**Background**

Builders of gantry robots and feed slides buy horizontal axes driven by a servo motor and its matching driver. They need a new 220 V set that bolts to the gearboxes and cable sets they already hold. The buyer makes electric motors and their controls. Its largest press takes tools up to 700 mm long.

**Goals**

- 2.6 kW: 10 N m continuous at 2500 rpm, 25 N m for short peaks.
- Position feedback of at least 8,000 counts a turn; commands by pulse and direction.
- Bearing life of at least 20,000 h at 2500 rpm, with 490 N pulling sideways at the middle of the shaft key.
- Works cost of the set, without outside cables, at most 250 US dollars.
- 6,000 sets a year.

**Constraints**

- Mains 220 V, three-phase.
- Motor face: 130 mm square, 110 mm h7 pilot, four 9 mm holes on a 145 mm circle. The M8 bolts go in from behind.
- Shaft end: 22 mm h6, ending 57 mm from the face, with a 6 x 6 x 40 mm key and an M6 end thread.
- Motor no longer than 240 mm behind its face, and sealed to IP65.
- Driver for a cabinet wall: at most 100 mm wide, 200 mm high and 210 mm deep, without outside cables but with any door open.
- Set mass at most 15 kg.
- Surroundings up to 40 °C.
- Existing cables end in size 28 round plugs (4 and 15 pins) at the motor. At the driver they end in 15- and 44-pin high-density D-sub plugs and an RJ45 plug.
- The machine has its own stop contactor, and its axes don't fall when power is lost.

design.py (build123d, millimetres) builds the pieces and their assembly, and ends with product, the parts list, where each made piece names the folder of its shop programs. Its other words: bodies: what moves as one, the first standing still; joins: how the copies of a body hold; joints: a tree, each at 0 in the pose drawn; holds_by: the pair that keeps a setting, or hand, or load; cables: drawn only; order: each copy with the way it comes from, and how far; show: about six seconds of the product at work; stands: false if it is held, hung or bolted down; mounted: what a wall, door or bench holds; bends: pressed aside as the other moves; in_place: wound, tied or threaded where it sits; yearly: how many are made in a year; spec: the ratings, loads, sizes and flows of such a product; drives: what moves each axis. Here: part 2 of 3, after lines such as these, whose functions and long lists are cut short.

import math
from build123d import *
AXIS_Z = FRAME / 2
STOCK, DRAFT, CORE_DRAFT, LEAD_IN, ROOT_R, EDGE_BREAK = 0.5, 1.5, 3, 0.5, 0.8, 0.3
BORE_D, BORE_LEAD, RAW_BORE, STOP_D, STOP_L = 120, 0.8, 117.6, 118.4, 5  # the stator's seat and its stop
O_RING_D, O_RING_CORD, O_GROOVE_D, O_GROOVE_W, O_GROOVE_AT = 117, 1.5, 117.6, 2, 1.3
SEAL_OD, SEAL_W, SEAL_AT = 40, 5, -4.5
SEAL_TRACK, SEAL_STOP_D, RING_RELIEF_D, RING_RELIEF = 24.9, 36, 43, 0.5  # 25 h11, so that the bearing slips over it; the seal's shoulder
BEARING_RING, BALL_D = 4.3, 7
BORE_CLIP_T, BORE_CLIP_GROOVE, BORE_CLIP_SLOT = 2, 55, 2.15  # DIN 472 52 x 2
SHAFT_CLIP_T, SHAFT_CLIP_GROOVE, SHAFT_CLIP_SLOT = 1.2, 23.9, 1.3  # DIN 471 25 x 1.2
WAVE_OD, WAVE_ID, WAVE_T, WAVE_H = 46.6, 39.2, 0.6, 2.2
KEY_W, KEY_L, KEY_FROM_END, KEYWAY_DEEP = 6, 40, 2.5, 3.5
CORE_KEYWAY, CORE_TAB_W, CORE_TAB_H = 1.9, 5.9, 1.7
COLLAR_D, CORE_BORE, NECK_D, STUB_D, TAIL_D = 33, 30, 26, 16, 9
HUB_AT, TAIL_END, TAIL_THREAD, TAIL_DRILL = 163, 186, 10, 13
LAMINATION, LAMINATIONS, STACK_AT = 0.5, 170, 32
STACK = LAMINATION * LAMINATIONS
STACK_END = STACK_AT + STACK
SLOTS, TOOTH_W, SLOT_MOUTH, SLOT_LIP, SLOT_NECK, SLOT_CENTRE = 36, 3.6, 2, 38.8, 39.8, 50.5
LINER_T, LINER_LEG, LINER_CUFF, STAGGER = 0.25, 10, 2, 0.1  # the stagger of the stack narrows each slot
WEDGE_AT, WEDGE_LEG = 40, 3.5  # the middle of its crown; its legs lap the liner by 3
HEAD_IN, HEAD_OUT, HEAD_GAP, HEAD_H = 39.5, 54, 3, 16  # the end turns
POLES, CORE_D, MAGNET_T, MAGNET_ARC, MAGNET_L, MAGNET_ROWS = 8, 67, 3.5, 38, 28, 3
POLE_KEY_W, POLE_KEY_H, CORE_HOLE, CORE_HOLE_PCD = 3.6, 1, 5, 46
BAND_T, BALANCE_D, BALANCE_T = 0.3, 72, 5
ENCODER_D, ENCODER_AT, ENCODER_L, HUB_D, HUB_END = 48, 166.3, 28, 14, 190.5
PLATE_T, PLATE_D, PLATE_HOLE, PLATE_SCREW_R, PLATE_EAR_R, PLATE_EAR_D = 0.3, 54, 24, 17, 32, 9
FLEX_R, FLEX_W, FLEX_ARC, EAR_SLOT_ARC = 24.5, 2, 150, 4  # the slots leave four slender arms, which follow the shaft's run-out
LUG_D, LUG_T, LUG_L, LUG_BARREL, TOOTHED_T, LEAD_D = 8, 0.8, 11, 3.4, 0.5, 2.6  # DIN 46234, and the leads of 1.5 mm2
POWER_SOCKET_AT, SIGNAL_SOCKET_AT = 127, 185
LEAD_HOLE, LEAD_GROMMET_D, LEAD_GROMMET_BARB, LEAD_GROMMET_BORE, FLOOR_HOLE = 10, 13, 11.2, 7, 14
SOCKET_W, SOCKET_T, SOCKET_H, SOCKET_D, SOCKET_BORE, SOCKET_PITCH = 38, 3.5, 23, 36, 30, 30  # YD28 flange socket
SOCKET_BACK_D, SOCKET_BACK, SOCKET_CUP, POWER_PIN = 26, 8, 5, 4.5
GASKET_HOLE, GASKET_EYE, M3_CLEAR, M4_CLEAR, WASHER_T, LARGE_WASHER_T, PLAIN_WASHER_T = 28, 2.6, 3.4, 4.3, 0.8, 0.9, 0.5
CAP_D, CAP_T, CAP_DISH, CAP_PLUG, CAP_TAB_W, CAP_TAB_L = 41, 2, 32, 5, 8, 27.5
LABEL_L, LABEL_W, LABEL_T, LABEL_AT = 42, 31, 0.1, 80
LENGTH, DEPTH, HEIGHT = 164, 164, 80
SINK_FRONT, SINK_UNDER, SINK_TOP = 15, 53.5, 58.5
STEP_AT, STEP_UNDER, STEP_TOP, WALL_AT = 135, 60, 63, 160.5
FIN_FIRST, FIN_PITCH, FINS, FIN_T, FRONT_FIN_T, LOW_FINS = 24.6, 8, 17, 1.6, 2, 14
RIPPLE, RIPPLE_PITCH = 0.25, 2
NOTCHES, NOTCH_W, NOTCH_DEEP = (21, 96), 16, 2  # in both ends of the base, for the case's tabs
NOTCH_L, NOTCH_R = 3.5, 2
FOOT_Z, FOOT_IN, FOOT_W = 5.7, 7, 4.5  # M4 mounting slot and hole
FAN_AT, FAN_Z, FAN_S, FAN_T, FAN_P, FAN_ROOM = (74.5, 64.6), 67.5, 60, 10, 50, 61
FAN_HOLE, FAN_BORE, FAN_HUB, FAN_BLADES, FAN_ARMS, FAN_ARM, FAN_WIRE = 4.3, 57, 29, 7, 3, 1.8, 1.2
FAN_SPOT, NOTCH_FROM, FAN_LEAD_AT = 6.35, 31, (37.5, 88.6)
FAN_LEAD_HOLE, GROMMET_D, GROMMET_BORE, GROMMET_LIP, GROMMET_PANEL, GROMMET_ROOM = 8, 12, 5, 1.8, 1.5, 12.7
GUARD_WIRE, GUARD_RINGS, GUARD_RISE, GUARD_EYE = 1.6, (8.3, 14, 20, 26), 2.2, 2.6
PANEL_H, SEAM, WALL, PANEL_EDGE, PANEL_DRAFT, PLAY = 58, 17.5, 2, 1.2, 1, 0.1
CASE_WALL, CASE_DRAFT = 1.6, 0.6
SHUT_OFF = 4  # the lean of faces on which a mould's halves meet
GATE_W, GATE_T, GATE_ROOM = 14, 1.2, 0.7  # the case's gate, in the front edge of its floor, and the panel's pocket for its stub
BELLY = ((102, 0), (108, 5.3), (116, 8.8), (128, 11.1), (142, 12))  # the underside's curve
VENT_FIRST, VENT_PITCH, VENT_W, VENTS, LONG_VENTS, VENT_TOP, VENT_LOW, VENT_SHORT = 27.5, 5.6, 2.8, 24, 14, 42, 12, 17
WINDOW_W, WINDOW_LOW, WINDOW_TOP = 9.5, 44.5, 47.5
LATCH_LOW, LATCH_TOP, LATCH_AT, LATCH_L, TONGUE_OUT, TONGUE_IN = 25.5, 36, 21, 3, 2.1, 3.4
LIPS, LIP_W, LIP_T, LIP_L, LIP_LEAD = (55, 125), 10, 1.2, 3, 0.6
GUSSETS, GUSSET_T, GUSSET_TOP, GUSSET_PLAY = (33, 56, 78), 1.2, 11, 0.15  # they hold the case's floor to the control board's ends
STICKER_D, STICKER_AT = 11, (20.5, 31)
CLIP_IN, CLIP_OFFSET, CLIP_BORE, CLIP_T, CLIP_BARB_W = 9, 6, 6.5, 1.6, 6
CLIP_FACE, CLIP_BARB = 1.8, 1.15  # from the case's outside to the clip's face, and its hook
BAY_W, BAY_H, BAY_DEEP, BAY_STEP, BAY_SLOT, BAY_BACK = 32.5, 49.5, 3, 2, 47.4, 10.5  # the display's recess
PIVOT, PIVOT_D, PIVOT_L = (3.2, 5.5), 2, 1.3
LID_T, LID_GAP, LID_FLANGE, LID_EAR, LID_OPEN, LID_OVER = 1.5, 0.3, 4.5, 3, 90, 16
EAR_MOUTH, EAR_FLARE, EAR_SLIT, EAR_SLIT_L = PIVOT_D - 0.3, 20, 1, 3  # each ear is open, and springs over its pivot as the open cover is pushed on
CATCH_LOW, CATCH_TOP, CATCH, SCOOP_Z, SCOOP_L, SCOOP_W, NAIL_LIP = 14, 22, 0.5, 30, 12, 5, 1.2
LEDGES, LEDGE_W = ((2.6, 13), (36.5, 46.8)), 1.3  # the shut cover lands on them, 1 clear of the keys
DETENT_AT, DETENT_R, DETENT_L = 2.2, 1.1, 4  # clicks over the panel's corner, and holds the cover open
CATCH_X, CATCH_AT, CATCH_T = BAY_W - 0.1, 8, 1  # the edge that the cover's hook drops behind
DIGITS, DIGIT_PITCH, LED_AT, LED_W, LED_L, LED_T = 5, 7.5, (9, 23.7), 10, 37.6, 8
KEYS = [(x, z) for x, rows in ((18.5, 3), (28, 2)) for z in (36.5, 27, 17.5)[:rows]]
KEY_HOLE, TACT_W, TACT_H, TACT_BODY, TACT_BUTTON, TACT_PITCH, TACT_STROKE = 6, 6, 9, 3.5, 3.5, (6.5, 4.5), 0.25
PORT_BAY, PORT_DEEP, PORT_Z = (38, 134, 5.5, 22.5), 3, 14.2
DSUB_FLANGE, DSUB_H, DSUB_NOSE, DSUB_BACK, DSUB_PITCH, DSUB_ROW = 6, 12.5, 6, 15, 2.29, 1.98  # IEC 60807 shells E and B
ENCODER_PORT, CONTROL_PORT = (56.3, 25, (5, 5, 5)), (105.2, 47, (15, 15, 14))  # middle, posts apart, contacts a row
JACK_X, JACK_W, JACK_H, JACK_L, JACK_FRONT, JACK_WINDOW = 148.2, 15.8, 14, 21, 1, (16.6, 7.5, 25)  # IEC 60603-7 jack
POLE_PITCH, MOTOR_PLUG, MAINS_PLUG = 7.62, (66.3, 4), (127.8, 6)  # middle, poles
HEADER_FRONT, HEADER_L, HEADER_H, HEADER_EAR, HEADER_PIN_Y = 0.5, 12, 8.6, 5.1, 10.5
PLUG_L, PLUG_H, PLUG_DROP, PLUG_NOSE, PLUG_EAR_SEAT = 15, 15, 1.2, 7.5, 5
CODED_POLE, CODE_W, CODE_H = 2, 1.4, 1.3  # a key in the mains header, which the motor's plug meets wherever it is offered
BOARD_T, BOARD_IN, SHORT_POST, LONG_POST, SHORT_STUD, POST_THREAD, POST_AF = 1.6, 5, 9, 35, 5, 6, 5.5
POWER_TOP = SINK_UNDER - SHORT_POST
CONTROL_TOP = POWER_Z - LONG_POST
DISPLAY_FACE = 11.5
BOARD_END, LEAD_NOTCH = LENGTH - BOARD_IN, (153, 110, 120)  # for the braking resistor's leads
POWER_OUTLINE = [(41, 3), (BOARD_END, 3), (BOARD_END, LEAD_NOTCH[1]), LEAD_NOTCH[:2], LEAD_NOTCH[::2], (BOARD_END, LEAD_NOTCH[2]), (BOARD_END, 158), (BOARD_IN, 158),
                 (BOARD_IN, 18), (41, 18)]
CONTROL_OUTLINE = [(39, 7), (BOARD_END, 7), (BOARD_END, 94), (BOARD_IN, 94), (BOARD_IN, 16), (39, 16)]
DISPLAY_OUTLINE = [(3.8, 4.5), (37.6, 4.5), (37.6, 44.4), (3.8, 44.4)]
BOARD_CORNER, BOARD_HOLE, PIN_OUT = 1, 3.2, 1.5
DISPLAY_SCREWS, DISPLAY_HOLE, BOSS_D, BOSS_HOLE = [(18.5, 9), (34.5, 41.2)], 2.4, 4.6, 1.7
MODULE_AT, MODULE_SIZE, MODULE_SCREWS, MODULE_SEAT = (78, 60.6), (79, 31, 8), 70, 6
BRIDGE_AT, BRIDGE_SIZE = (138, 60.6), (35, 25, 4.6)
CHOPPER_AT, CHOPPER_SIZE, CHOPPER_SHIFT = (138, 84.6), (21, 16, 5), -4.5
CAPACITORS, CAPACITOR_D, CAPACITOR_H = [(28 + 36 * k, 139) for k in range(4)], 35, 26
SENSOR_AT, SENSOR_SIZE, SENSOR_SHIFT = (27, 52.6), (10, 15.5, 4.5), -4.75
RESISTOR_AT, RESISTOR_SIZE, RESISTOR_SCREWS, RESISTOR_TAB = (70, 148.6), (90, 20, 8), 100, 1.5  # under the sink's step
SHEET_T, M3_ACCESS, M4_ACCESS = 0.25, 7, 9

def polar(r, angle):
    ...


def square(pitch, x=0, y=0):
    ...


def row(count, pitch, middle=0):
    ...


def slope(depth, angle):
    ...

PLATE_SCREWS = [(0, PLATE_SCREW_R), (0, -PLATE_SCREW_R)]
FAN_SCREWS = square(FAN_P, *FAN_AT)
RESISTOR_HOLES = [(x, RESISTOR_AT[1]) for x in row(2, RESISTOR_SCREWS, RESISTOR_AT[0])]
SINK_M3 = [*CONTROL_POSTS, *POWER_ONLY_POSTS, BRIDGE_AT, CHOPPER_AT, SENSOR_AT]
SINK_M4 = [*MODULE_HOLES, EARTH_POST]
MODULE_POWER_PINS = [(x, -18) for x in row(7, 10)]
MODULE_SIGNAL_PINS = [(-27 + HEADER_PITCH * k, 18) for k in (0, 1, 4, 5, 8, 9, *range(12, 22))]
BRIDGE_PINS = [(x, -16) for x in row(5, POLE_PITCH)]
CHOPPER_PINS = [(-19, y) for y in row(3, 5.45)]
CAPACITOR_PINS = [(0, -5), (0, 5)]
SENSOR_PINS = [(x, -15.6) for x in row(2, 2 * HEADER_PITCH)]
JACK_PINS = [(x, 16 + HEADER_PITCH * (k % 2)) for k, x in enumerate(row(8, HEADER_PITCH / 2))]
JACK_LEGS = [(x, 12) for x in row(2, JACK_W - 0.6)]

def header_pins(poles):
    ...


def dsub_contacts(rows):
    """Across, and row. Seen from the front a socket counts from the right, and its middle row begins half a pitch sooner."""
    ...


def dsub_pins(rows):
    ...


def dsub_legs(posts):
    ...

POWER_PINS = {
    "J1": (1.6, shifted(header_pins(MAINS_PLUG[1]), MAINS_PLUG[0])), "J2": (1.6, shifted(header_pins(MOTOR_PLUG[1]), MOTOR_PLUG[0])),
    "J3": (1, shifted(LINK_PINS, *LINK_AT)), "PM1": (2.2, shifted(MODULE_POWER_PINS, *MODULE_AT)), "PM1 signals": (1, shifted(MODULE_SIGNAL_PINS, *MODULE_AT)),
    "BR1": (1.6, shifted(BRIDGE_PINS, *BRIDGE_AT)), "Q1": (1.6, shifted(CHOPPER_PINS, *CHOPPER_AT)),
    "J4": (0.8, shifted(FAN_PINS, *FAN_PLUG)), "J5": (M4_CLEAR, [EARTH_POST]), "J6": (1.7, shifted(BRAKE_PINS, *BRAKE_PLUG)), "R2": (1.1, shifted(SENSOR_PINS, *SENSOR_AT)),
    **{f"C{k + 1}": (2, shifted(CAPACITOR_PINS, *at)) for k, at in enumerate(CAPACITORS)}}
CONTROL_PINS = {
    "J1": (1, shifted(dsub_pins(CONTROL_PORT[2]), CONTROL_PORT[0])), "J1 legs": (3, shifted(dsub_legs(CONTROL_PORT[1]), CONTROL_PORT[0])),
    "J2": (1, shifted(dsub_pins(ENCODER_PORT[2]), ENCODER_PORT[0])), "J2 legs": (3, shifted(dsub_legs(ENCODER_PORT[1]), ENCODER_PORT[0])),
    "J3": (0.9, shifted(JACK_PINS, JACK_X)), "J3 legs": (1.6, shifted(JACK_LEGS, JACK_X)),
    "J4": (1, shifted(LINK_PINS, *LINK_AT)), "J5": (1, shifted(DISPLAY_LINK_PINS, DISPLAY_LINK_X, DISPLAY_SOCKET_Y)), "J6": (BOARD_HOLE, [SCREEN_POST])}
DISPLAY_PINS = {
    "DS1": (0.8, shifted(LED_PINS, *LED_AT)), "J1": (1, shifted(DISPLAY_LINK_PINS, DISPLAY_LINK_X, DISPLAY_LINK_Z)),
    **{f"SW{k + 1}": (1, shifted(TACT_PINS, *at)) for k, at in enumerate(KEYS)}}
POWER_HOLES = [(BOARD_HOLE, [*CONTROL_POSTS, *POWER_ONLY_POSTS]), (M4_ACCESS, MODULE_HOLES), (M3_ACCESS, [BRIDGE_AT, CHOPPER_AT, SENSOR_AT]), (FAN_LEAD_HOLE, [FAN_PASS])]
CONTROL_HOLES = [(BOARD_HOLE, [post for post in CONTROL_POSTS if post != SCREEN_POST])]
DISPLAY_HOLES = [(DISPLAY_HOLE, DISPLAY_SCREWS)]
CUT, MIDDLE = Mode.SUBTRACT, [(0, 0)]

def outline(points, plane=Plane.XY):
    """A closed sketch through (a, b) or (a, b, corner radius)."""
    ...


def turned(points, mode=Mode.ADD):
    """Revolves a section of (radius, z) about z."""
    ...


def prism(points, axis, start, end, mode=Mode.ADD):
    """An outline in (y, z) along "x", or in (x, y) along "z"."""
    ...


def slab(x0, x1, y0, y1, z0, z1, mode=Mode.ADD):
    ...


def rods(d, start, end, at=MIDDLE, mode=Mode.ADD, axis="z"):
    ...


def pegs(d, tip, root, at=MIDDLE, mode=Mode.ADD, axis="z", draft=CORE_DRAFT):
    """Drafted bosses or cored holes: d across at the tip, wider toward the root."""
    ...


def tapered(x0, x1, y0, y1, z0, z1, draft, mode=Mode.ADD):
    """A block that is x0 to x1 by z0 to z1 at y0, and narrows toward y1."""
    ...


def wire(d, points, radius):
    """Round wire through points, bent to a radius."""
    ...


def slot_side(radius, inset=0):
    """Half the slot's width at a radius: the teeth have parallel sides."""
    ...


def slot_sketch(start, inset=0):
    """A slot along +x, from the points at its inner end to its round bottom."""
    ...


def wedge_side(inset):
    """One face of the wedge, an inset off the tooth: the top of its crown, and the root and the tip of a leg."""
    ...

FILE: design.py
def make_slot_wedge():  # a U inside the liner's legs, its crown under the teeth's tips
    outside, inside = wedge_side(STAGGER + LINER_T), wedge_side(STAGGER + 2 * LINER_T)
    with BuildPart() as wedge:
        with BuildSketch():
            with BuildLine():
                Polyline(outside[1], outside[2], inside[2], inside[1])
                mirror(about=Plane.XZ)
                for crown, (x, y), _ in (outside, inside):
                    ThreePointArc((x, y), crown, (x, -y))
            make_face()
        extrude(amount=STACK + 2 * LINER_CUFF)
    return wedge.part


def make_winding():  # three phases in star, 8 poles, 12 coils of 7 turns a phase: 1 N m/A when hot. The wires of each slot and head are drawn as one
    lined, wedged, step = STAGGER + LINER_T, STAGGER + 2 * LINER_T, WEDGE_AT + WEDGE_LEG
    bundle = slot_sketch([(x, slot_side(x, inset)) for x, inset in ((WEDGE_AT, wedged), (step, wedged), (step, lined))], lined)
    with BuildPart() as winding:
        with BuildSketch(Plane.XY.offset(STACK_AT - HEAD_GAP - 5)):
            with PolarLocations(0, SLOTS):
                add(bundle)
        extrude(amount=STACK + 2 * HEAD_GAP + 10)
        for face, way in ((STACK_AT - HEAD_GAP, -1), (STACK_END + HEAD_GAP, 1)):
            turned([(HEAD_IN, face, 3), (HEAD_OUT, face, 3), (HEAD_OUT, face + way * HEAD_H, 6.5), (HEAD_IN, face + way * HEAD_H, 6.5)])
    return winding.part


def make_rotor_lamination():  # it has a die of its own, where one die would cut it from the stator's bore
    with BuildPart() as lamination:
        with BuildSketch():
            Circle(CORE_D / 2)
            with PolarLocations(CORE_D / 2, POLES, 180 / POLES):
                RectangleRounded(2 * POLE_KEY_H, POLE_KEY_W, 0.4)  # keys between the magnets
            Circle(CORE_BORE / 2, mode=CUT)
            with Locations((0, CORE_BORE / 2)):
                RectangleRounded(CORE_TAB_W, 2 * CORE_TAB_H, 0.4)  # keys it to the shaft
            with PolarLocations(CORE_HOLE_PCD / 2, 4):
                Circle(CORE_HOLE / 2, mode=CUT)
        extrude(amount=LAMINATION)
    return lamination.part


def make_balance_ring():
    a, b, lead = CORE_BORE / 2, BALANCE_D / 2, LEAD_IN
    with BuildPart() as ring:
        turned([(a + lead, 0), (b - lead, 0), (b, lead), (b, BALANCE_T - lead), (b - lead, BALANCE_T), (a + lead, BALANCE_T), (a, BALANCE_T - lead), (a, lead)])
    return ring.part


def make_spring_plate():  # stiff about the shaft, soft along and across it
    with BuildPart() as plate:
        with BuildSketch() as flat:
            Circle(PLATE_D / 2)
            RectangleRounded(2 * PLATE_EAR_R + PLATE_EAR_D, PLATE_EAR_D + 2, 3)
            fillet(flat.vertices().filter_by(lambda v: abs(math.hypot(v.X, v.Y) - PLATE_D / 2) < 0.01), 2)
            Circle(PLATE_HOLE / 2, mode=CUT)
            with Locations(*PLATE_SCREWS):
                Circle(BOARD_HOLE / 2, mode=CUT)
            for middle in (0, 180):
                SlotArc(Edge.make_circle(FLEX_R, start_angle=middle - FLEX_ARC / 2, end_angle=middle + FLEX_ARC / 2), FLEX_W, mode=CUT)
                SlotArc(Edge.make_circle(PLATE_EAR_R, start_angle=middle - EAR_SLOT_ARC / 2, end_angle=middle + EAR_SLOT_ARC / 2), BOARD_HOLE, mode=CUT)
        extrude(amount=PLATE_T)
    return plate.part


# ---- Bought for the motor


def make_magnet():
    r = CORE_D / 2
    with BuildPart() as magnet:
        with BuildSketch():
            Circle(r + MAGNET_T)
            Circle(r, mode=CUT)
            add(outline([(0, 0), polar(CORE_D, -MAGNET_ARC / 2), polar(CORE_D, MAGNET_ARC / 2)]), mode=Mode.INTERSECT)
        extrude(amount=MAGNET_L)
    return magnet.part


def make_tube(bore, outside, length):
    with BuildPart() as tube:
        rods(outside, 0, length)
        rods(bore, 0, length, mode=CUT)
    return tube.part


def make_band():
    return make_tube(CORE_D + 2 * MAGNET_T, CORE_D + 2 * (MAGNET_T + BAND_T), STACK)


def balls(bore, outside, width, play, mode):
    with Locations((0, 0, width / 2)):
        Torus((bore + outside) / 4, BALL_D / 2 + play, mode=mode)


def make_inner_ring(bore, outside, width):
    a, b = bore / 2, bore / 2 + BEARING_RING
    with BuildPart() as ring:
        turned([(a, 0, 1), (b, 0), (b, width), (a, width, 1)])
        balls(bore, outside, width, 0.05, CUT)
    return ring.part


def make_outer_ring(bore, outside, width):  # with balls and seals
    a, b, race = bore / 2 + BEARING_RING + 0.05, outside / 2, outside / 2 - BEARING_RING
    with BuildPart() as ring:
        turned([(a, 0.3), (race, 0.3), (race, 0), (b, 0, 1), (b, width, 1), (race, width), (race, width - 0.3), (a, width - 0.3)])
        balls(bore, outside, width, 0, Mode.ADD)
    return ring.part


def make_bore_circlip():
    outer, lug, back, hole, gap = BORE_CLIP_GROOVE / 2, 6.7, 4.7, 2.5, 7.6
    reach, across = outer - lug + hole, gap / 2 + hole
    turn = math.asin(across / reach)
    with BuildPart() as ring:
        with BuildSketch() as flat:
            Circle(outer + back)
            with Locations((0, -0.2 * back)):
                Circle(outer - 0.8 * back, mode=CUT)
            with Locations(Location((0, 0, 0), (0, 0, math.degrees(turn)))):
                with Locations((-gap / 4, -outer)):
                    Rectangle(2 * hole + gap / 2, 2 * lug)
            mirror(about=Plane.YZ)
            Circle(outer, mode=Mode.INTERSECT)
            Rectangle(gap, 2 * outer, align=(Align.CENTER, Align.MAX), mode=CUT)
            fillet(flat.vertices(), 0.2 * back)
            with Locations(*[(side * across, -reach * math.cos(turn)) for side in (-1, 1)]):
                Circle(hole / 2, mode=CUT)
        extrude(amount=BORE_CLIP_T)
    return ring.part


def make_shaft_circlip():
    inner, lug, back, hole, wide, gap = SHAFT_CLIP_GROOVE / 2, 4.4, 3, 2, 4, 4.2
    across = (gap + wide) / 2
    with BuildPart() as ring:
        with BuildSketch() as flat:
            with Locations((0, 0.2 * back)):
                Circle(inner + 0.8 * back)
            with Locations((-across, -0.6 * inner), (across, -0.6 * inner)):
                Rectangle(wide, inner + lug, align=(Align.CENTER, Align.MAX))
            Circle(inner + lug, mode=Mode.INTERSECT)
            Circle(inner, mode=CUT)
            Rectangle(gap, inner + 2 * lug, align=(Align.CENTER, Align.MAX), mode=CUT)
            fillet(flat.vertices(), 0.15 * back)
            down = math.sqrt((inner + lug - hole) ** 2 - across**2)
            with Locations((-across, -down), (across, -down)):
                Circle(hole / 2, mode=CUT)
        extrude(amount=SHAFT_CLIP_T)
    return ring.part


def make_wave_washer():
    wave = (WAVE_H - WAVE_T) / 2
    rims = [Edge.make_spline([(*polar(d / 2, a), wave + wave * math.cos(math.radians(3 * a))) for a in range(0, 360, 10)], periodic=True) for d in (WAVE_ID, WAVE_OD)]
    with BuildPart() as washer:
        extrude(Face.make_surface_from_curves(*rims), amount=WAVE_T, dir=(0, 0, 1))
    return washer.part


def make_shaft_seal():  # z = 0 on the side without the spring
    r, w = SEAL_TRACK / 2, SEAL_W
    h = SEAL_OD / 2 - r
    case = [(0.93, 0), (1, 0.1), (1, 0.9), (0.93, 1), (0.76, 1), (0.72, 0.95), (0.72, 0.28)]
    lip = [(0.3, 0.28), (0.25, 0.42), (0.3, 0.56), (0.41, 0.62), (0.41, 0.72), (0.3, 0.76), (0.36, 0.8), (0.36, 0.88), (0.3, 0.95), (0.23, 0.95), (0, 0.72), (0.205, 0.28),
           (0.2, 0.18), (0, 0.1), (0, 0.04), (0.22, 0)]
    with BuildPart() as seal:
        turned([*[(r + a * h, b * w) for a, b in case], *[(r + a * w, b * w) for a, b in lip]])
    return seal.part


def make_o_ring():
    with BuildPart() as ring:
        Torus((O_RING_D + O_RING_CORD) / 2, O_RING_CORD / 2)
    return ring.part


def make_key():
    with BuildPart() as key:
        with BuildSketch():
            SlotOverall(KEY_L, KEY_W, rotation=90)
        extrude(amount=KEY_W)
        chamfer(key.edges().filter_by(Plane.XY), 0.3)
        rods(3, 0, KEY_W, [(0, -KEY_L / 4)], CUT)  # for a jacking screw
    return key.part


def make_encoder():
    r, end = ENCODER_D / 2, ENCODER_AT + ENCODER_L
    with BuildPart() as encoder:
        turned([(HUB_D / 2 + 0.05, ENCODER_AT), (r, ENCODER_AT), (r, ENCODER_AT + 9), (r - 0.5, ENCODER_AT + 9), (r - 0.5, end, 2), (HUB_D / 2 + 0.05, end)])
        slab(-5, 5, r - 2, r + 2, SIGNAL_SOCKET_AT - 4, SIGNAL_SOCKET_AT + 4)  # the lead's plug
        rods(3, ENCODER_AT, ENCODER_AT + 7, PLATE_SCREWS, CUT)
    return encoder.part


def make_encoder_hub():
    with BuildPart() as hub:
        turned([(TAIL_D / 2 + 0.3, HUB_AT), (HUB_D / 2, HUB_AT), (HUB_D / 2, HUB_END), (2.2, HUB_END), (2.2, TAIL_END + 1), (TAIL_D / 2, TAIL_END + 1), (TAIL_D / 2, HUB_AT + 0.3)])
    return hub.part


def make_socket(pins, pin_d):  # z = 0 under the flange
    r, bore, floor = SOCKET_D / 2, SOCKET_BORE / 2, SOCKET_T + 2
    with BuildPart() as socket:
        with BuildSketch():
            RectangleRounded(SOCKET_W, SOCKET_W, 2.5)
            with Locations(*square(SOCKET_PITCH)):
                Circle(M3_CLEAR / 2, mode=CUT)
        extrude(amount=SOCKET_T)
        turned([(0, -SOCKET_BACK), (SOCKET_BACK_D / 2, -SOCKET_BACK), (SOCKET_BACK_D / 2, 1), (r - 1, 1), (r - 1, 7.5), (r, 8), (r, SOCKET_H, 0.8), (bore + 0.5, SOCKET_H),
                (bore, SOCKET_H - 0.5), (bore, floor), (0, floor)])
        slab(-1.5, 1.5, bore - 1.5, bore + 0.5, floor, SOCKET_H - CAP_PLUG - 1)  # its key
        rods(pin_d, -SOCKET_BACK - SOCKET_CUP, floor + 9, pins)
    return socket.part


def make_ring_terminal():
    r, neck = LUG_BARREL / 2, LUG_L - 5
    with BuildPart() as lug:
        with BuildSketch():
            Circle(LUG_D / 2)
            add(outline([(LUG_D / 4, -LUG_D / 3), (neck, 0.3 - r), (LUG_L, 0.3 - r), (LUG_L, r - 0.3), (neck, r - 0.3), (LUG_D / 4, LUG_D / 3)]))
            Circle(M4_CLEAR / 2, mode=CUT)
        extrude(amount=LUG_T)
        rods(LUG_BARREL, neck, LUG_L, [(0, r + 0.05)], axis="x")
        rods(LUG_BARREL - 2 * LUG_T, neck, LUG_L, [(0, r + 0.05)], CUT, "x")
    return lug.part


def make_spring_washer(outside, width, thickness):  # DIN 127 B, pressed flat
    with BuildPart() as washer:
        rods(outside, 0, thickness)
        rods(outside - 2 * width, 0, thickness, mode=CUT)
        with Locations(Location((outside / 2, 0, thickness / 2), (30, 0, 0))):
            Box(outside / 2, 0.25, 4 * thickness, mode=CUT)
    return washer.part


def make_toothed_washer():  # DIN 6797 A, pressed flat
    with BuildPart() as washer:
        with BuildSketch():
            Circle(4)
            Circle(2.15, mode=CUT)
            with PolarLocations(4, 8):
                Rectangle(1.8, 1, mode=CUT)
        extrude(amount=TOOTHED_T)
    return washer.part


def make_cap_screw(d, length):  # ISO 4762
    head, key = {4: (7, 3), 5: (8.5, 4)}[d]
    with BuildPart() as screw:
        turned([(0, -length), (0.38 * d, -length), (d / 2, 0.12 * d - length), (d / 2, 0), (head / 2, 0), (head / 2, 0.9 * d), (head / 2 - 0.08 * d, d), (0, d)])
        with BuildSketch(Plane.XY.offset(d)):
            RegularPolygon(key / 2, 6, major_radius=False)
        extrude(amount=-0.55 * d, mode=CUT)
    return screw.part


def make_pan_screw(d, length, point=0.12):  # ISO 7045; with a long point, a tapping screw
    head, high = {2.2: (4.2, 1.8), 3: (5.6, 2.4), 4: (8, 3.1)}[d]
    with BuildPart() as screw:
        turned([(0, -length), (max(0.5 - point, 0.1) * d, -length), (d / 2, point * d - length), (d / 2, 0), (head / 2, 0), (head / 2, 0.45 * high), (0.42 * head, 0.8 * high), (0.29 * head, high), (0, high)])
        with BuildSketch(Plane.XY.offset(high)):
            Rectangle(0.52 * head, 0.14 * head)
            Rectangle(0.14 * head, 0.52 * head)
        extrude(amount=-0.6 * high, mode=CUT)
    return screw.part


# ---- The drive's pieces


def sink_profile():
    """The extrusion, (y, z): base, rippled fins, and the rear wall that the drive is mounted by."""
    points = [(SINK_FRONT, HEIGHT - 0.4), (SINK_FRONT, SINK_UNDER), (STEP_AT, SINK_UNDER), (STEP_AT, STEP_UNDER),
              (WALL_AT, STEP_UNDER), (WALL_AT, 0), (DEPTH, 0), (DEPTH, HEIGHT), (WALL_AT, HEIGHT), (WALL_AT, STEP_TOP)]

    def flank(y, side, root):
        steps = int((HEIGHT - root - 1) / RIPPLE_PITCH) * 2
        return [(y - side * 0.4, HEIGHT), *[(y + side * RIPPLE * (k % 2), HEIGHT - 0.4 - k * RIPPLE_PITCH / 2) for k in range(steps + 1)], (y, root)]

    for k in reversed(range(FINS)):
        y = FIN_FIRST + k * FIN_PITCH
        points += flank(y + FIN_T / 2, 1, STEP_TOP if k >= LOW_FINS - 1 else SINK_TOP)[::-1]
        points += flank(y - FIN_T / 2, -1, STEP_TOP if k >= LOW_FINS else SINK_TOP)
    return points + flank(SINK_FRONT + FRONT_FIN_T, 1, SINK_TOP)[::-1] + [(SINK_FRONT + 0.4, HEIGHT)]


def make_heat_sink():
    x, y = FAN_AT
    reach = (FAN_ROOM - FIN_T) / 2
    with BuildPart() as sink:
        prism(sink_profile(), "x", 0, LENGTH)
        slab(x - FAN_ROOM / 2, x + FAN_ROOM / 2, y - reach, y + reach, FAN_Z, HEIGHT, CUT)  # the fan stands on the fins' stubs
        slab(NOTCH_FROM, x - FAN_ROOM / 2, FAN_LEAD_AT[1] - 3, FAN_LEAD_AT[1] + 3, SINK_TOP, HEIGHT, CUT)
        rods(FAN_SPOT, SINK_TOP, FAN_Z, FAN_SCREWS, CUT)
        rods(FAN_LEAD_HOLE, SINK_UNDER, SINK_TOP, [FAN_LEAD_AT], CUT)
        rods(GROMMET_ROOM, SINK_UNDER, SINK_TOP - GROMMET_PANEL, [FAN_LEAD_AT], CUT)
        rods(3, SINK_UNDER, SINK_TOP, [*FAN_SCREWS, *SINK_M3], CUT)
        rods(4, SINK_UNDER, SINK_TOP, SINK_M4, CUT)
        rods(3, STEP_UNDER, STEP_TOP, RESISTOR_HOLES, CUT)
        with BuildSketch(Plane.XY.offset(SINK_UNDER)):
            with Locations(*[(end, front + NOTCH_W / 2) for end in (0, LENGTH) for front in NOTCHES]):
                RectangleRounded(2 * NOTCH_L, NOTCH_W, NOTCH_R)
        extrude(amount=NOTCH_DEEP, mode=CUT)
        rods(FOOT_W, WALL_AT, DEPTH, [(FOOT_IN, FOOT_Z), (LENGTH - FOOT_IN, FOOT_Z)], CUT, "y")
        slab(LENGTH - FOOT_IN, LENGTH, WALL_AT, DEPTH, FOOT_Z - FOOT_W / 2, FOOT_Z + FOOT_W / 2, CUT)
    return sink.part


def belly(rise, start, end, top, crease=0):
    """The case seen from its end, from its underside, raised by rise, up to top; crease is the radius where the curve leaves the floor."""
    curve = [(y - rise * math.exp(-z / 5), z + rise) for y, z in BELLY]
    with BuildSketch(Plane.YZ) as side:
        with BuildLine():
            Spline(*curve, tangents=[(1, 1.1), (1, 0)])
            Polyline(curve[-1], (end, curve[-1][1]), (end, top), (start, top), (start, rise), curve[0])
        make_face()
        if crease:
            fillet(side.vertices().sort_by_distance((*curve[0], 0))[0], crease)
    return side.sketch


def case_room():
    """What the case encloses, running out past its three open sides."""
    top = STEP_UNDER + 10
    high, low = CASE_WALL - slope(top - STEP_UNDER, CASE_DRAFT), CASE_WALL + slope(STEP_UNDER, CASE_DRAFT)
    with BuildPart() as room:
        extrude(belly(WALL, SEAM - 10, WALL_AT + 10, top, crease=WALL), LENGTH, dir=(1, 0, 0))
        extrude(outline([(low, 0), (LENGTH - low, 0), (LENGTH - high, top), (high, top)], Plane.XZ), 2 * DEPTH, dir=(0, 1, 0), mode=Mode.INTERSECT)
        fillet(room.edges().filter_by(lambda edge: edge.center().Z < top / 3 and abs(edge.center().X - LENGTH / 2) > 1), WALL / 4)
    return room.part


def case_openings():
    """Vents and snap windows in each end: y from, y to, z from, z to."""
    vents = [(y - VENT_W / 2, y + VENT_W / 2, VENT_LOW if k < LONG_VENTS else VENT_SHORT, VENT_TOP) for k in range(VENTS) for y in [VENT_FIRST + k * VENT_PITCH]]
    return [*vents, *[(y, y + WINDOW_W, WINDOW_LOW, WINDOW_TOP) for y in NOTCHES], (LATCH_AT, LATCH_AT + LATCH_L, LATCH_LOW - 0.3, LATCH_TOP + 0.3)]


def gussets():
    """Ribs in the corners of the case's floor, with a lead-in for the control board's ends."""
    face, root = BOARD_IN - GUSSET_PLAY, WALL - 0.5
    lean = slope(CONTROL_TOP - root, CASE_DRAFT)
    with BuildPart() as gusset:
        with BuildSketch(Plane.XY.offset(root)):
            with Locations(*[(LENGTH / 2, y) for y in GUSSETS]):
                Rectangle(LENGTH - CASE_WALL, GUSSET_T)
        extrude(amount=GUSSET_TOP - root, taper=CASE_DRAFT)
        side = [(face + lean, root), (face, CONTROL_TOP), (face - 1.5, GUSSET_TOP)]
        extrude(outline([*side, *[(LENGTH - x, z) for x, z in side[::-1]]], Plane.XZ), DEPTH, dir=(0, 1, 0), mode=CUT)
    return gusset.part


def make_case():
    rim, back = SINK_UNDER - PLAY, WALL_AT - PLAY
    edge = [(SEAM, rim)]
    for y in NOTCHES:
        edge += [(y + PLAY, rim), (y + PLAY, rim + NOTCH_DEEP), (y + NOTCH_W - PLAY, rim + NOTCH_DEEP), (y + NOTCH_W - PLAY, rim)]
    edge += [(STEP_AT + PLAY, rim), (STEP_AT + PLAY, STEP_UNDER - PLAY), (back, STEP_UNDER - PLAY), (back, HEIGHT), (SEAM, HEIGHT)]
    with BuildPart() as case:
        extrude(belly(0, SEAM, back, STEP_UNDER), LENGTH, dir=(1, 0, 0))
        prism(edge, "x", 0, LENGTH, CUT)
        add(case_room(), mode=CUT)
        with BuildSketch(Plane.YZ):
            for y0, y1, z0, z1 in case_openings():
                with Locations(((y0 + y1) / 2, (z0 + z1) / 2)):
                    Rectangle(y1 - y0, z1 - z0)
        extrude(amount=LENGTH, mode=CUT)
        add(gussets())
    return case.part


def clip_section(wall, z):
    """A D round the post, its flat side toward the case, a wall's thickness out from its bore."""
    r, face = CLIP_BORE / 2 + wall, CLIP_FACE - CLIP_IN + CLIP_T - wall
    with BuildSketch(Plane.XY.offset(z)) as section:
        with BuildLine():
            FilletPolyline((0, r), (face, r), (face, -r), (0, -r), radius=0.4 + wall / 2)
            ThreePointArc((0, -r), (r, 0), (0, r))
        make_face()
    return section.sketch


def make_case_clip():  # a sleeve round its post, shut in between sink and board, so that the post stands on metal; z = 0 on the sink
    out, catch, high = CLIP_FACE - CLIP_IN, WINDOW_TOP - SINK_UNDER, SHORT_POST - PLAY
    with BuildPart() as clip:
        for wall, lean, mode in ((CLIP_T, -slope(high, CASE_DRAFT), Mode.ADD), (0, slope(high, CASE_DRAFT), CUT)):
            loft([clip_section(wall, -high), clip_section(wall + lean, 0)], ruled=True, mode=mode)
        with BuildSketch():  # the key in the sink's notch
            with Locations((out + CLIP_T / 2, 0)):
                Rectangle(CLIP_T - 0.3, CLIP_BARB_W - 0.4)
        extrude(amount=NOTCH_DEEP - 0.2, taper=PANEL_DRAFT)
        extrude(outline([(out + 0.3, catch), (out - CLIP_BARB, catch), (out - CLIP_BARB, catch - 0.6), (out, -high), (out + 0.3, -high)], Plane.XZ), CLIP_BARB_W / 2 - 0.1, both=True)
    return clip.part


def header_width(poles):
    return poles * POLE_PITCH + 2 * HEADER_EAR


def panel_windows():
    """Openings in the front: x from, x to, z from, z to."""
    led_x, led_z = LED_AT
    return [*[(x - header_width(n) / 2 - 0.4, x + header_width(n) / 2 + 0.4, POWER_TOP - 0.3, POWER_TOP + HEADER_H + 0.4) for x, n in (MOTOR_PLUG, MAINS_PLUG)],
            *[(x - posts / 2 - 3.8, x + posts / 2 + 3.8, PORT_Z - 6.5, PORT_Z + 6.5) for x, posts, _ in (ENCODER_PORT, CONTROL_PORT)],
            (JACK_X - JACK_WINDOW[0] / 2, JACK_X + JACK_WINDOW[0] / 2, *JACK_WINDOW[1:]),
            (led_x - LED_W / 2 - 0.2, led_x + LED_W / 2 + 0.2, led_z - LED_L / 2 - 0.2, led_z + LED_L / 2 + 0.2)]


def scoop(x, start, end, grow=0):
    """The oval at the display cover's free edge, narrowing from one depth to another."""
    with BuildPart() as oval:
        for y, size in ((start, 1), (end, 0.6)):
            with BuildSketch(Plane.XZ.offset(-y)):
                with Locations((x, SCOOP_Z)):
                    Ellipse(size * SCOOP_W / 2 + grow, size * SCOOP_L / 2 + grow)
        loft()
    return oval.part


def slot_relief():
    """Thins the panel's end wall from inside, behind the upper pivot, so that the halves of its mould meet on a slope in the flange's slot."""
    front, pivot = BAY_DEEP + WALL, PIVOT[0] - PIVOT_D / 2
    thin = pivot - slope(BAY_BACK - PIVOT[1], SHUT_OFF)
    with BuildPart() as relief:
        for y, x in ((front, pivot + slope(PIVOT[1] - front, SHUT_OFF)), (BAY_BACK, thin), (SEAM, thin - slope(SEAM - BAY_BACK, PANEL_DRAFT))):
            low, high, inner = BAY_SLOT - PLAY - slope(y - front, PANEL_DRAFT), BAY_H + slope(y - front, PANEL_DRAFT), PIVOT[0] + 3
            with BuildSketch(Plane.XZ.offset(-y)):
                Polygon((x, low), (inner, low), (inner, high), (x, high), align=None)
        loft(ruled=True)
    return relief.part


def panel_room():
    """The hollow behind the front panel, less its bosses, tongues and the backs of its recesses."""
    x0, x1, z0, z1 = PORT_BAY
    with BuildPart() as room:
        tapered(WALL, LENGTH - WALL, SEAM, WALL, WALL, PANEL_H - WALL, PANEL_DRAFT)
        fillet(room.edges().filter_by(lambda edge: edge.center().Y < SEAM - 1), ROOT_R)
        tapered(-5, BAY_W + WALL, 0, BAY_DEEP + WALL, -5, BAY_H + WALL, PANEL_DRAFT, CUT)
        tapered(-5, BAY_W + WALL - 0.5, 0, BAY_BACK + WALL, -5, BAY_STEP + WALL, PANEL_DRAFT, CUT)
        tapered(-5, PIVOT[0] + 3, 0, PIVOT[1] + 3, BAY_SLOT - WALL, BAY_SLOT + 0.5, PANEL_DRAFT, CUT)  # carries the upper pivot
        tapered(x0 - WALL, x1 + WALL, 0, PORT_DEEP + WALL, z0 - WALL + 0.2, z1 + WALL, PANEL_DRAFT, CUT)
        tapered(CATCH_X, BAY_W + WALL - 0.4, BAY_DEEP + WALL - 0.5, CATCH_AT, CATCH_LOW, CATCH_TOP, PANEL_DRAFT, CUT)  # the cover's catch
        add(scoop(BAY_W, 0, BAY_DEEP + WALL - 0.4, WALL - 0.2), mode=CUT)
        pegs(BOSS_D, DISPLAY_FACE, 1, DISPLAY_SCREWS, CUT, "y", PANEL_DRAFT)
        for x0, x1 in ((-5, TONGUE_IN + 0.3), (LENGTH - TONGUE_IN - 0.3, LENGTH + 5)):
            tapered(x0, x1, 0, SEAM, LATCH_LOW - 0.3, LATCH_TOP + 0.3, PANEL_DRAFT, CUT)
        for x in LIPS:
            tapered(x - LIP_W / 2 - 0.3, x + LIP_W / 2 + 0.3, 0, SEAM, -5, WALL + PLAY + LIP_T + 0.3, PANEL_DRAFT, CUT)
            tapered(x - LIP_W / 2 - 0.3, x + LIP_W / 2 + 0.3, 0, PORT_DEEP + WALL, -5, z0, PANEL_DRAFT, CUT)
        add(slot_relief())
        tapered(*row(2, GATE_W + 2 * GATE_ROOM, LENGTH / 2), SEAM, SEAM - GATE_ROOM, WALL - GATE_T - 2 * PLAY, 2 * WALL, PANEL_DRAFT)  # clears the stub of the case's gate
    return room.part

def make_front_panel():
    x0, x1, z0, z1 = PORT_BAY
    tip = LATCH_AT + LATCH_L - 0.2
    with BuildPart() as panel:
        tapered(0, LENGTH, SEAM, 0, 0, PANEL_H, PANEL_DRAFT)
        chamfer(panel.edges().filter_by(lambda edge: edge.center().Y < 1 or (edge.center().Y < SEAM - 1 and edge.center().Z > PANEL_H / 2)), PANEL_EDGE)
        add(panel_room(), mode=CUT)
        slab(0, LENGTH, SINK_FRONT - PLAY, SEAM, SINK_UNDER - PLAY, PANEL_H, CUT)
        tapered(-5, BAY_W, 0, BAY_DEEP, -5, BAY_H, PANEL_DRAFT, CUT)  # the display's recess
        for low, high in ((-5, BAY_STEP + PLAY), (BAY_SLOT - PLAY, BAY_H)):  # room for the cover's flanges
            tapered(-5, BAY_W - 1, 0, BAY_BACK, low, high, PANEL_DRAFT, CUT)
        rods(PIVOT_D, BAY_STEP - PIVOT_L, BAY_STEP + 1, [PIVOT])
        rods(PIVOT_D, BAY_SLOT - 1, BAY_SLOT + PIVOT_L, [PIVOT])
        slab(CATCH_X - 2.2, CATCH_X, 0, BAY_DEEP + WALL, CATCH_LOW - 0.5, CATCH_TOP + 0.5, CUT)  # lets the cover's hook through
        add(scoop(BAY_W, -0.1, BAY_DEEP - 0.1), mode=CUT)  # a nail gets behind the cover
        for low, high in LEDGES:
            tapered(BAY_W - LEDGE_W, BAY_W + 0.5, BAY_DEEP, LID_T, low, high, PANEL_DRAFT)
        tapered(x0, x1, 0, PORT_DEEP, z0, z1, PANEL_DRAFT, CUT)
        for a, b, low, high in panel_windows():
            slab(a, b, 0, BAY_DEEP + WALL, low, high, CUT)
        rods(KEY_HOLE, 0, BAY_DEEP + WALL, KEYS, CUT, "y")
        pegs(BOSS_HOLE - 0.1, BAY_DEEP + WALL - 0.5, DISPLAY_FACE, DISPLAY_SCREWS, CUT, "y", 0.5)
        for end, way in ((0, 1), (LENGTH, -1)):  # tongues that snap into the case, and the notches to free them by
            tongue = [(TONGUE_OUT, SEAM), (TONGUE_OUT, LATCH_AT), (TONGUE_OUT - 1, LATCH_AT), (TONGUE_OUT - 1, LATCH_AT + 0.5), (TONGUE_OUT + 0.3, tip), (TONGUE_IN - 0.1, tip), (TONGUE_IN, SEAM)]
            prism([(end + way * x, y) for x, y in [(WALL - 0.5, SEAM - 1), (WALL - 0.5, SEAM), *tongue, (TONGUE_IN, SEAM - 1)]], "z", LATCH_LOW, LATCH_TOP)
            for z in (LATCH_LOW - 0.7, LATCH_TOP + 0.7):
                slab(end, end + way * 0.9, SEAM - 2.5, SEAM, z - 0.6, z + 0.6, CUT)
        under, back = WALL + PLAY, SEAM + LIP_L
        for x in LIPS:  # they ride up onto the case's floor
            prism([(SEAM - 1, under), (back - slope(LIP_LEAD, 60), under), (back, under + LIP_LEAD), (back, under + LIP_T), (SEAM - 1, under + LIP_T)], "x", x - LIP_W / 2, x + LIP_W / 2)
    return panel.part


def make_display_cover():  # about its pivot, as it is when shut
    near, far, face = LID_GAP - PIVOT[0], BAY_W - LID_GAP - PIVOT[0], -PIVOT[1]
    low, high, edge = BAY_STEP - LID_GAP - LID_T, BAY_SLOT + LID_GAP + LID_T, face + LID_FLANGE
    eye = PIVOT_D / 2 + 0.12
    jaw = [(0, EAR_MOUTH / 2), (-eye, EAR_MOUTH / 2), (-LID_EAR, EAR_MOUTH / 2 + slope(LID_EAR - eye, EAR_FLARE))]
    with BuildPart() as hook:
        x, y = CATCH_X - PIVOT[0], face + CATCH_AT  # the hook: 45 degrees to let go, 24 to lead in
        prism([(far - CATCH_T, face + 1), (far, face + 1), (far, face + LID_T), (x - 0.1, y), (x + CATCH, y + CATCH + 0.1), (x - 0.3, y + 2.4), (x - 0.9, y + 2.4)], "z", CATCH_LOW, CATCH_TOP)
        tapered(far - 5, far + 5, face + 1, y + 3, CATCH_LOW, CATCH_TOP, SHUT_OFF, Mode.INTERSECT)
    with BuildPart() as lip:
        add(scoop(far, face + 0.6, face - NAIL_LIP))
        tapered(far - SCOOP_W, far, face + 0.6, face - 2 * NAIL_LIP, low, high, PANEL_DRAFT, Mode.INTERSECT)
    with BuildPart() as cover:
        slab(near, far, face, face + LID_T, low, high)
        chamfer(cover.faces().sort_by(Axis.Y)[0].edges(), 0.5)
        with BuildSketch(Plane.XY.offset(low), Plane.XY.offset(high - LID_T)):
            Circle(LID_EAR - 0.1)
            add(outline([(near, face + 1), (far - 1.2, face + 1), (far - 1.5, edge), (3 * LID_EAR, edge), (1, LID_EAR - 0.3), (near + 0.1, 0)]))
            Circle(eye, mode=CUT)
            add(outline([*jaw, *[(x, -y) for x, y in jaw[::-1]]]), mode=CUT)
            with Locations((EAR_SLIT_L / 2, 0)):
                SlotOverall(EAR_SLIT_L, EAR_SLIT, mode=CUT)
        extrude(amount=LID_T)
        add([hook.part, lip.part])
        rods(2 * DETENT_R, *row(2, DETENT_L, (low + high) / 2), [(DETENT_AT, face + LID_T - 0.05)])
    return cover.part


def make_insulating_sheet():  # under the sink, round the parts that touch it
    front, back = NOTCHES[0] + NOTCH_W, NOTCHES[1]
    x, y = MODULE_AT
    left, low = x - MODULE_SIZE[0] / 2 - 1, y - MODULE_SIZE[1] / 2 - 1
    inner = CLIP_IN + POST_AF
    with BuildPart() as sheet:
        with BuildSketch():
            add(outline([(inner, front, 1), (BOARD_END, front, 1), (BOARD_END, low, 1), (left, low, 1), (left, 2 * y - low, 1),
                         (CHOPPER_AT[0] - 17, 2 * y - low, 1), (CHOPPER_AT[0] - 17, back, 1), (inner, back, 1)]))
            with Locations((FAN_LEAD_AT[0], back)):
                SlotCenterToCenter(2 * (back - FAN_LEAD_AT[1]), GROMMET_ROOM, rotation=90, mode=CUT)
            with Locations((SENSOR_AT[0], front)):
                RectangleRounded(SENSOR_SIZE[0] + 2, 2 * (SENSOR_AT[1] + SENSOR_SHIFT + SENSOR_SIZE[1] / 2 + 1 - front), 1, mode=CUT)
        extrude(amount=SHEET_T)
    return sheet.part


def make_sticker():  # seals the seam of case and panel
    with BuildPart() as sticker:
        rods(STICKER_D, 0, LABEL_T)
    return sticker.part


def make_board(corners, holes, pins):
    with BuildPart() as board:
        with BuildSketch():
            add(outline([(x, y, BOARD_CORNER) for x, y in corners]))
            for d, places in (*holes, *pins.values()):
                with Locations(*places):
                    Circle(d / 2, mode=CUT)
        extrude(amount=BOARD_T)
    return board.part


def make_power_board():
    return make_board(POWER_OUTLINE, POWER_HOLES, POWER_PINS)


def make_control_board():
    return make_board(CONTROL_OUTLINE, CONTROL_HOLES, CONTROL_PINS)


def make_display_board():
    return make_board(DISPLAY_OUTLINE, DISPLAY_HOLES, DISPLAY_PINS)


# ---- Bought for the drive. Parts of a board stand on z = 0, with their pins through it.
PIN_END = -BOARD_T - PIN_OUT


def make_fan_frame():
    with BuildPart() as frame:
        with BuildSketch():
            RectangleRounded(FAN_S, FAN_S, (FAN_S - FAN_P) * 0.42)
            Circle(FAN_BORE / 2, mode=CUT)
            with Locations(*square(FAN_P)):
                Circle(FAN_HOLE / 2, mode=CUT)
        extrude(amount=FAN_T)
        with BuildSketch():
            Circle(FAN_HUB / 2)  # the motor's base
            with PolarLocations((FAN_BORE + FAN_HUB) / 4, FAN_ARMS, 135):
                Rectangle((FAN_BORE - FAN_HUB) / 2 + 2, 2 * FAN_WIRE + 1.4)
        extrude(amount=FAN_ARM)
    return frame.part


def make_fan_rotor():
    low, high = FAN_ARM + 0.4, FAN_T - 0.5
    tall, tip = high - low - 0.8, FAN_BORE / 2 - 0.8
    with BuildPart() as blade:
        for r, lean in ((FAN_HUB / 2 - 0.6, 48), (tip + 2, 28)):
            c, s = polar(1, lean)
            half = tall / s / 2 * 0.94
            with BuildSketch(Plane((r, 0, (low + high) / 2), (0, c, s), (1, 0, 0))):
                with BuildLine():
                    ThreePointArc((-half, 0), (0, half * 0.14 + 0.9), (half, 0))
                    ThreePointArc((half, 0), (0, half * 0.14), (-half, 0))
                make_face()
        loft()
        rods(2 * tip, low, high, mode=Mode.INTERSECT)
    with BuildPart() as rotor:
        turned([(0, low), (FAN_HUB / 2, low), (FAN_HUB / 2, high, 1.2), (0, high)])
        with PolarLocations(0, FAN_BLADES):
            add(blade.part)
    return rotor.part


def make_fan_guard():  # four rings under two bent legs; z = 0 on the fan
    r, eye = GUARD_WIRE / 2, FAN_P / 2
    level = r + GUARD_RISE + 0.8 * GUARD_WIRE
    arm = [(eye - 2.3, eye - 1.5, r), (eye - 4.2, eye - 4.6, level)]
    with BuildPart() as leg:
        wire(GUARD_WIRE - 0.1, [*arm, (1.2, 0, level), *[(x, -y, z) for x, y, z in arm[::-1]]], 1.6)
        with Locations((eye, eye, r), (eye, -eye, r)):
            Torus(GUARD_EYE, r)
    with BuildPart() as guard:
        with PolarLocations(0, 2):
            add(leg.part)
        with Locations((0, 0, r + GUARD_RISE)):
            for radius in GUARD_RINGS:
                Torus(radius, r)
    return guard.part


def make_grommet():  # z = 0 on the panel's outer face
    bore, neck, rim, under = GROMMET_BORE / 2, FAN_LEAD_HOLE / 2, GROMMET_D / 2, -GROMMET_PANEL
    edge, mouth = 0.4 * GROMMET_LIP, 0.2 * GROMMET_LIP
    with BuildPart() as grommet:
        turned([(bore, under - GROMMET_LIP, mouth), (rim, under - GROMMET_LIP, edge), (rim, under, edge), (neck, under), (neck, 0), (rim, 0, edge), (rim, GROMMET_LIP, edge), (bore, GROMMET_LIP, mouth)])
    return grommet.part


def make_lead_grommet():  # pushed in from outside, until its tapered barb opens in the bore; z = 0 on the housing
    bore, neck, rim, under = LEAD_GROMMET_BORE / 2, LEAD_HOLE / 2, LEAD_GROMMET_D / 2, BORE_D / 2 - AXIS_Z
    with BuildPart() as grommet:
        turned([(bore, under - GROMMET_LIP, 0.3), (neck - 0.3, under - GROMMET_LIP), (LEAD_GROMMET_BARB / 2, under - 0.2), (neck, under - 0.2), (neck, 0),
                (rim, 0), (rim, GROMMET_LIP, 0.7), (bore, GROMMET_LIP, 0.7)])
    return grommet.part


def make_standoff(length, stud, d=3, flats=POST_AF):
    r, core = d / 2, 0.4 * d
    with BuildPart() as standoff:
        with BuildSketch():
            RegularPolygon(flats / 2, 6, major_radius=False)
        extrude(amount=length)
        turned([(0, 0), (core, 0), (core, -0.75), (r, -0.75), (r, r - core - stud), (core, -stud), (0, -stud)])
        rods(d, length - POST_THREAD, length, mode=CUT)
    return standoff.part


def header_ears(poles):
    return [(x, HEADER_H / 2) for x in row(2, header_width(poles) - HEADER_EAR)]


def coding_key(poles, play, mode):
    x = row(poles, POLE_PITCH)[CODED_POLE]
    slab(x - CODE_W / 2 - play, x + CODE_W / 2 + play, HEADER_FRONT, HEADER_FRONT + PLUG_NOSE + 0.3, HEADER_H - 0.9 - CODE_H - play, HEADER_H - 0.9, mode)


def make_header(poles, coded=False):
    half, inner = header_width(poles) / 2, poles * POLE_PITCH / 2 - 0.6
    with BuildPart() as header:
        slab(-half, half, HEADER_FRONT, HEADER_FRONT + HEADER_L, 0, HEADER_H)
        slab(-inner, inner, HEADER_FRONT, HEADER_FRONT + PLUG_NOSE + 0.3, 0.9, HEADER_H - 0.9, CUT)
        rods(1.2, HEADER_FRONT + 1, HEADER_PIN_Y, [(x, HEADER_H / 2) for x, _ in header_pins(poles)], axis="y")
        rods(1.3, PIN_END, 0, header_pins(poles))
        rods(2.5, HEADER_FRONT, HEADER_FRONT + 7, header_ears(poles), CUT, "y")
        if coded:
            coding_key(poles, 0, Mode.ADD)
    return header.part


def make_plug(poles, coded=False):  # as it sits in its header
    half, ear, front, top = poles * POLE_PITCH / 2, header_width(poles) / 2, HEADER_FRONT - PLUG_L, PLUG_H - PLUG_DROP
    xs = row(poles, POLE_PITCH)
    with BuildPart() as plug:
        prism([(front, -PLUG_DROP), (-3, -PLUG_DROP), (-3, 0.4), (HEADER_FRONT, 0.4), (HEADER_FRONT, HEADER_H - 0.2), (-3.5, HEADER_H - 0.2), (-3.5, top), (front + 2, top),
               (front + 1.6, HEADER_H + 0.6), (front, HEADER_H - 0.4)], "x", -half, half)
        slab(-ear, ear, front + 1, HEADER_FRONT, HEADER_H / 2 - 2.8, HEADER_H / 2 + 2.8)
        slab(0.7 - half, half - 0.7, HEADER_FRONT, HEADER_FRONT + PLUG_NOSE, 1, HEADER_H - 1)
        rods(1.2, HEADER_FRONT, HEADER_FRONT + PLUG_NOSE, [(x, HEADER_H / 2) for x in xs], CUT, "y")
        rods(2.6, front, HEADER_FRONT, header_ears(poles), CUT, "y")
        rods(4, front, HEADER_FRONT - PLUG_EAR_SEAT, header_ears(poles), CUT, "y")
        rods(4.4, top - 1.2, top, [(x, front + 6.5) for x in xs], CUT)  # the clamp screws' heads
        for x in xs:
            tapered(x - 2.2, x + 2.2, front, front + 2, HEADER_H / 2 - 3.3, HEADER_H / 2 + 3.3, 20, CUT)  # wire entries
            slab(x - 1.4, x + 1.4, front, front + 9, HEADER_H / 2 - 2, HEADER_H / 2 + 2, CUT)
            slab(x - 0.35, x + 0.35, front + 4.5, front + 8.5, top - 2, top, CUT)
            slab(x - 0.4, x + 0.4, front + 2.5, front + 3.8, top - 1.2, top, CUT)  # for a test probe
        if coded:
            coding_key(poles, PLAY, CUT)
    return plug.part


def make_plug_screw():
    with BuildPart() as screw:
        rods(2.5, -10, 0)
        rods(3.7, 0, 2.5)
        slab(-0.3, 0.3, -2, 2, 1.5, 2.5, CUT)
    return screw.part


def dee(posts, inset, y):
    """The D of a D-sub socket, standing at y."""
    half, high, z = (posts - 8.7) / 2 - inset, 3.95 - inset, PORT_Z - CONTROL_TOP
    lean, r = slope(high, 10), 2.4 - inset
    return outline([(-half - lean, z + high, r), (-half + lean, z - high, r), (half - lean, z - high, r), (half + lean, z + high, r)], Plane.XZ.offset(-y))


def make_dsub_shell(posts):
    z, half = PORT_Z - CONTROL_TOP, posts / 2 + 2.9
    places = [(x, z) for x in row(2, posts)]
    with BuildPart() as shell:
        slab(-half, half, DSUB_FLANGE, DSUB_FLANGE + 0.8, z - DSUB_H / 2, z + DSUB_H / 2)
        extrude(dee(posts, 0, DSUB_FLANGE), DSUB_NOSE, dir=(0, -1, 0))
        extrude(dee(posts, 0.5, DSUB_FLANGE + 1), DSUB_NOSE + 1, dir=(0, -1, 0), mode=CUT)
        with BuildSketch(Plane.XZ.offset(-DSUB_FLANGE)):
            with Locations(*places):
                RegularPolygon(2.4, 6, major_radius=False)  # jack posts, 4-40 UNC
        extrude(amount=DSUB_NOSE - 0.3)
        rods(2.8, 0, DSUB_FLANGE - 0.5, places, CUT, "y")
    return shell.part


def make_dsub_insert(posts, rows):
    z, half, back = PORT_Z - CONTROL_TOP, posts / 2 + 2.9, DSUB_FLANGE + 0.8
    with BuildPart() as insert:
        slab(-half, half, back, back + 3, 0, z + DSUB_H / 2)
        slab(-half, half, back, DSUB_FLANGE + DSUB_BACK - 2, 0, 2.5)
        slab(4 - posts / 2, posts / 2 - 4, back, DSUB_FLANGE + DSUB_BACK, 0, z + 4)
        extrude(dee(posts, 0.5, back), DSUB_NOSE + 0.8, dir=(0, -1, 0))
        rods(1.3, 0, 4, [(x, z + (1 - line) * DSUB_ROW) for x, line in dsub_contacts(rows)], CUT, "y")
        rods(0.7, PIN_END, 0, dsub_pins(rows))
        rods(2.7, PIN_END, 0, dsub_legs(posts))
    return insert.part


def jack_mouth(depth):
    """Room for an 8P8C plug, its latch down."""
    steps = [(5.95, 11.8), (5.95, 4.9), (3.2, 4.9), (3.2, 3.2), (2.05, 3.2), (2.05, 1.4)]
    extrude(outline([*steps, *[(-x, z) for x, z in steps[::-1]]], Plane.XZ), depth, dir=(0, 1, 0), mode=CUT)


def make_jack_shield():
    half = JACK_W / 2
    with BuildPart() as shield:
        slab(-half, half, JACK_FRONT, JACK_FRONT + JACK_L, 0, JACK_H)
        slab(0.3 - half, half - 0.3, JACK_FRONT + 0.3, JACK_FRONT + JACK_L - 0.3, 0, JACK_H - 0.3, CUT)
        jack_mouth(JACK_FRONT + 1)
        for x, y in JACK_LEGS:
            slab(x, math.copysign(half, x), y - 0.5, y + 0.5, PIN_END, 0)
    return shield.part


def make_jack():
    half = JACK_W / 2 - 0.3
    with BuildPart() as jack:
        slab(-half, half, JACK_FRONT + 0.3, JACK_FRONT + JACK_L - 0.3, 0, JACK_H - 0.3)
        jack_mouth(JACK_FRONT + 14)
        rods(0.6, PIN_END, 0, JACK_PINS)
    return jack.part


def bent_legs(d, pins, x, y, level):
    """Legs that leave a package at a height, from x or y on its side, and turn down into the board."""
    for a, b in pins:
        if x is None:
            slab(a - d / 2, a + d / 2, y, b + math.copysign(d / 2, b - y), level - 0.3, level + 0.3)
        else:
            slab(x, a + math.copysign(d / 2, a - x), b - d / 2, b + d / 2, level - 0.3, level + 0.3)
    rods(d - 0.05, PIN_END, level, pins)


def make_power_module():
    (l, w, h), screws = MODULE_SIZE, [(x, 0) for x in row(2, MODULE_SCREWS)]
    with BuildPart() as module:
        slab(-l / 2, l / 2, -w / 2, w / 2, SHORT_POST - h, SHORT_POST)
        chamfer(module.edges().filter_by(Axis.Z), 1.5)
        rods(4.5, 0, SHORT_POST, screws, CUT)
        rods(10, 0, SHORT_POST - MODULE_SEAT, screws, CUT)
        bent_legs(1.9, MODULE_POWER_PINS, None, 1 - w / 2, SHORT_POST - h / 2 - 1)
        bent_legs(0.75, MODULE_SIGNAL_PINS, None, w / 2 - 1, SHORT_POST - h / 2 - 1)
    return module.part


def make_bridge():
    l, w, h = BRIDGE_SIZE
    with BuildPart() as bridge:
        prism([(-l / 2, -w / 2), (l / 2, -w / 2), (l / 2, w / 2 - 3), (l / 2 - 3, w / 2), (-l / 2, w / 2)], "z", SHORT_POST - h, SHORT_POST)
        rods(3.2, 0, SHORT_POST, mode=CUT)
        bent_legs(1.35, BRIDGE_PINS, None, 1 - w / 2, SHORT_POST - h + 1)
    return bridge.part


def make_chopper():
    l, w, h = CHOPPER_SIZE
    with BuildPart() as chopper:
        slab(CHOPPER_SHIFT - l / 2, CHOPPER_SHIFT + l / 2, -w / 2, w / 2, SHORT_POST - h, SHORT_POST)
        rods(3.5, 0, SHORT_POST, mode=CUT)
        bent_legs(1.35, CHOPPER_PINS, CHOPPER_SHIFT - l / 2 + 1, None, SHORT_POST - h + 1.5)
    return chopper.part


def make_sensor():
    w, l, h = SENSOR_SIZE
    with BuildPart() as sensor:
        slab(-w / 2, w / 2, SENSOR_SHIFT - l / 2, SENSOR_SHIFT + l / 2, SHORT_POST - h, SHORT_POST)
        rods(3.2, 0, SHORT_POST, mode=CUT)
        bent_legs(0.85, SENSOR_PINS, None, SENSOR_SHIFT - l / 2 + 1, SHORT_POST - h + 1.5)
    return sensor.part


def make_braking_resistor():  # z = 0 on the sink
    l, w, h = RESISTOR_SIZE
    with BuildPart() as resistor:
        prism([(-w / 2, 0), (w / 2, 0), (w / 2, h, 1), (-w / 2, h, 1)], "x", -l / 2, l / 2)
        slab(-RESISTOR_SCREWS / 2 - 5, RESISTOR_SCREWS / 2 + 5, -w / 2, w / 2, 0, RESISTOR_TAB)
        rods(M3_CLEAR, 0, RESISTOR_TAB, [(x, 0) for x in row(2, RESISTOR_SCREWS)], CUT)
    return resistor.part


def make_capacitor():
    r = CAPACITOR_D / 2
    with BuildPart() as capacitor:
        turned([(0, 0), (r, 0, 1), (r, 3), (r - 0.8, 4), (r, 5), (r, CAPACITOR_H, 1.5), (r - 3, CAPACITOR_H), (r - 3, CAPACITOR_H - 0.3), (0, CAPACITOR_H - 0.3)])
        rods(1.7, PIN_END, 0, CAPACITOR_PINS)
    return capacitor.part
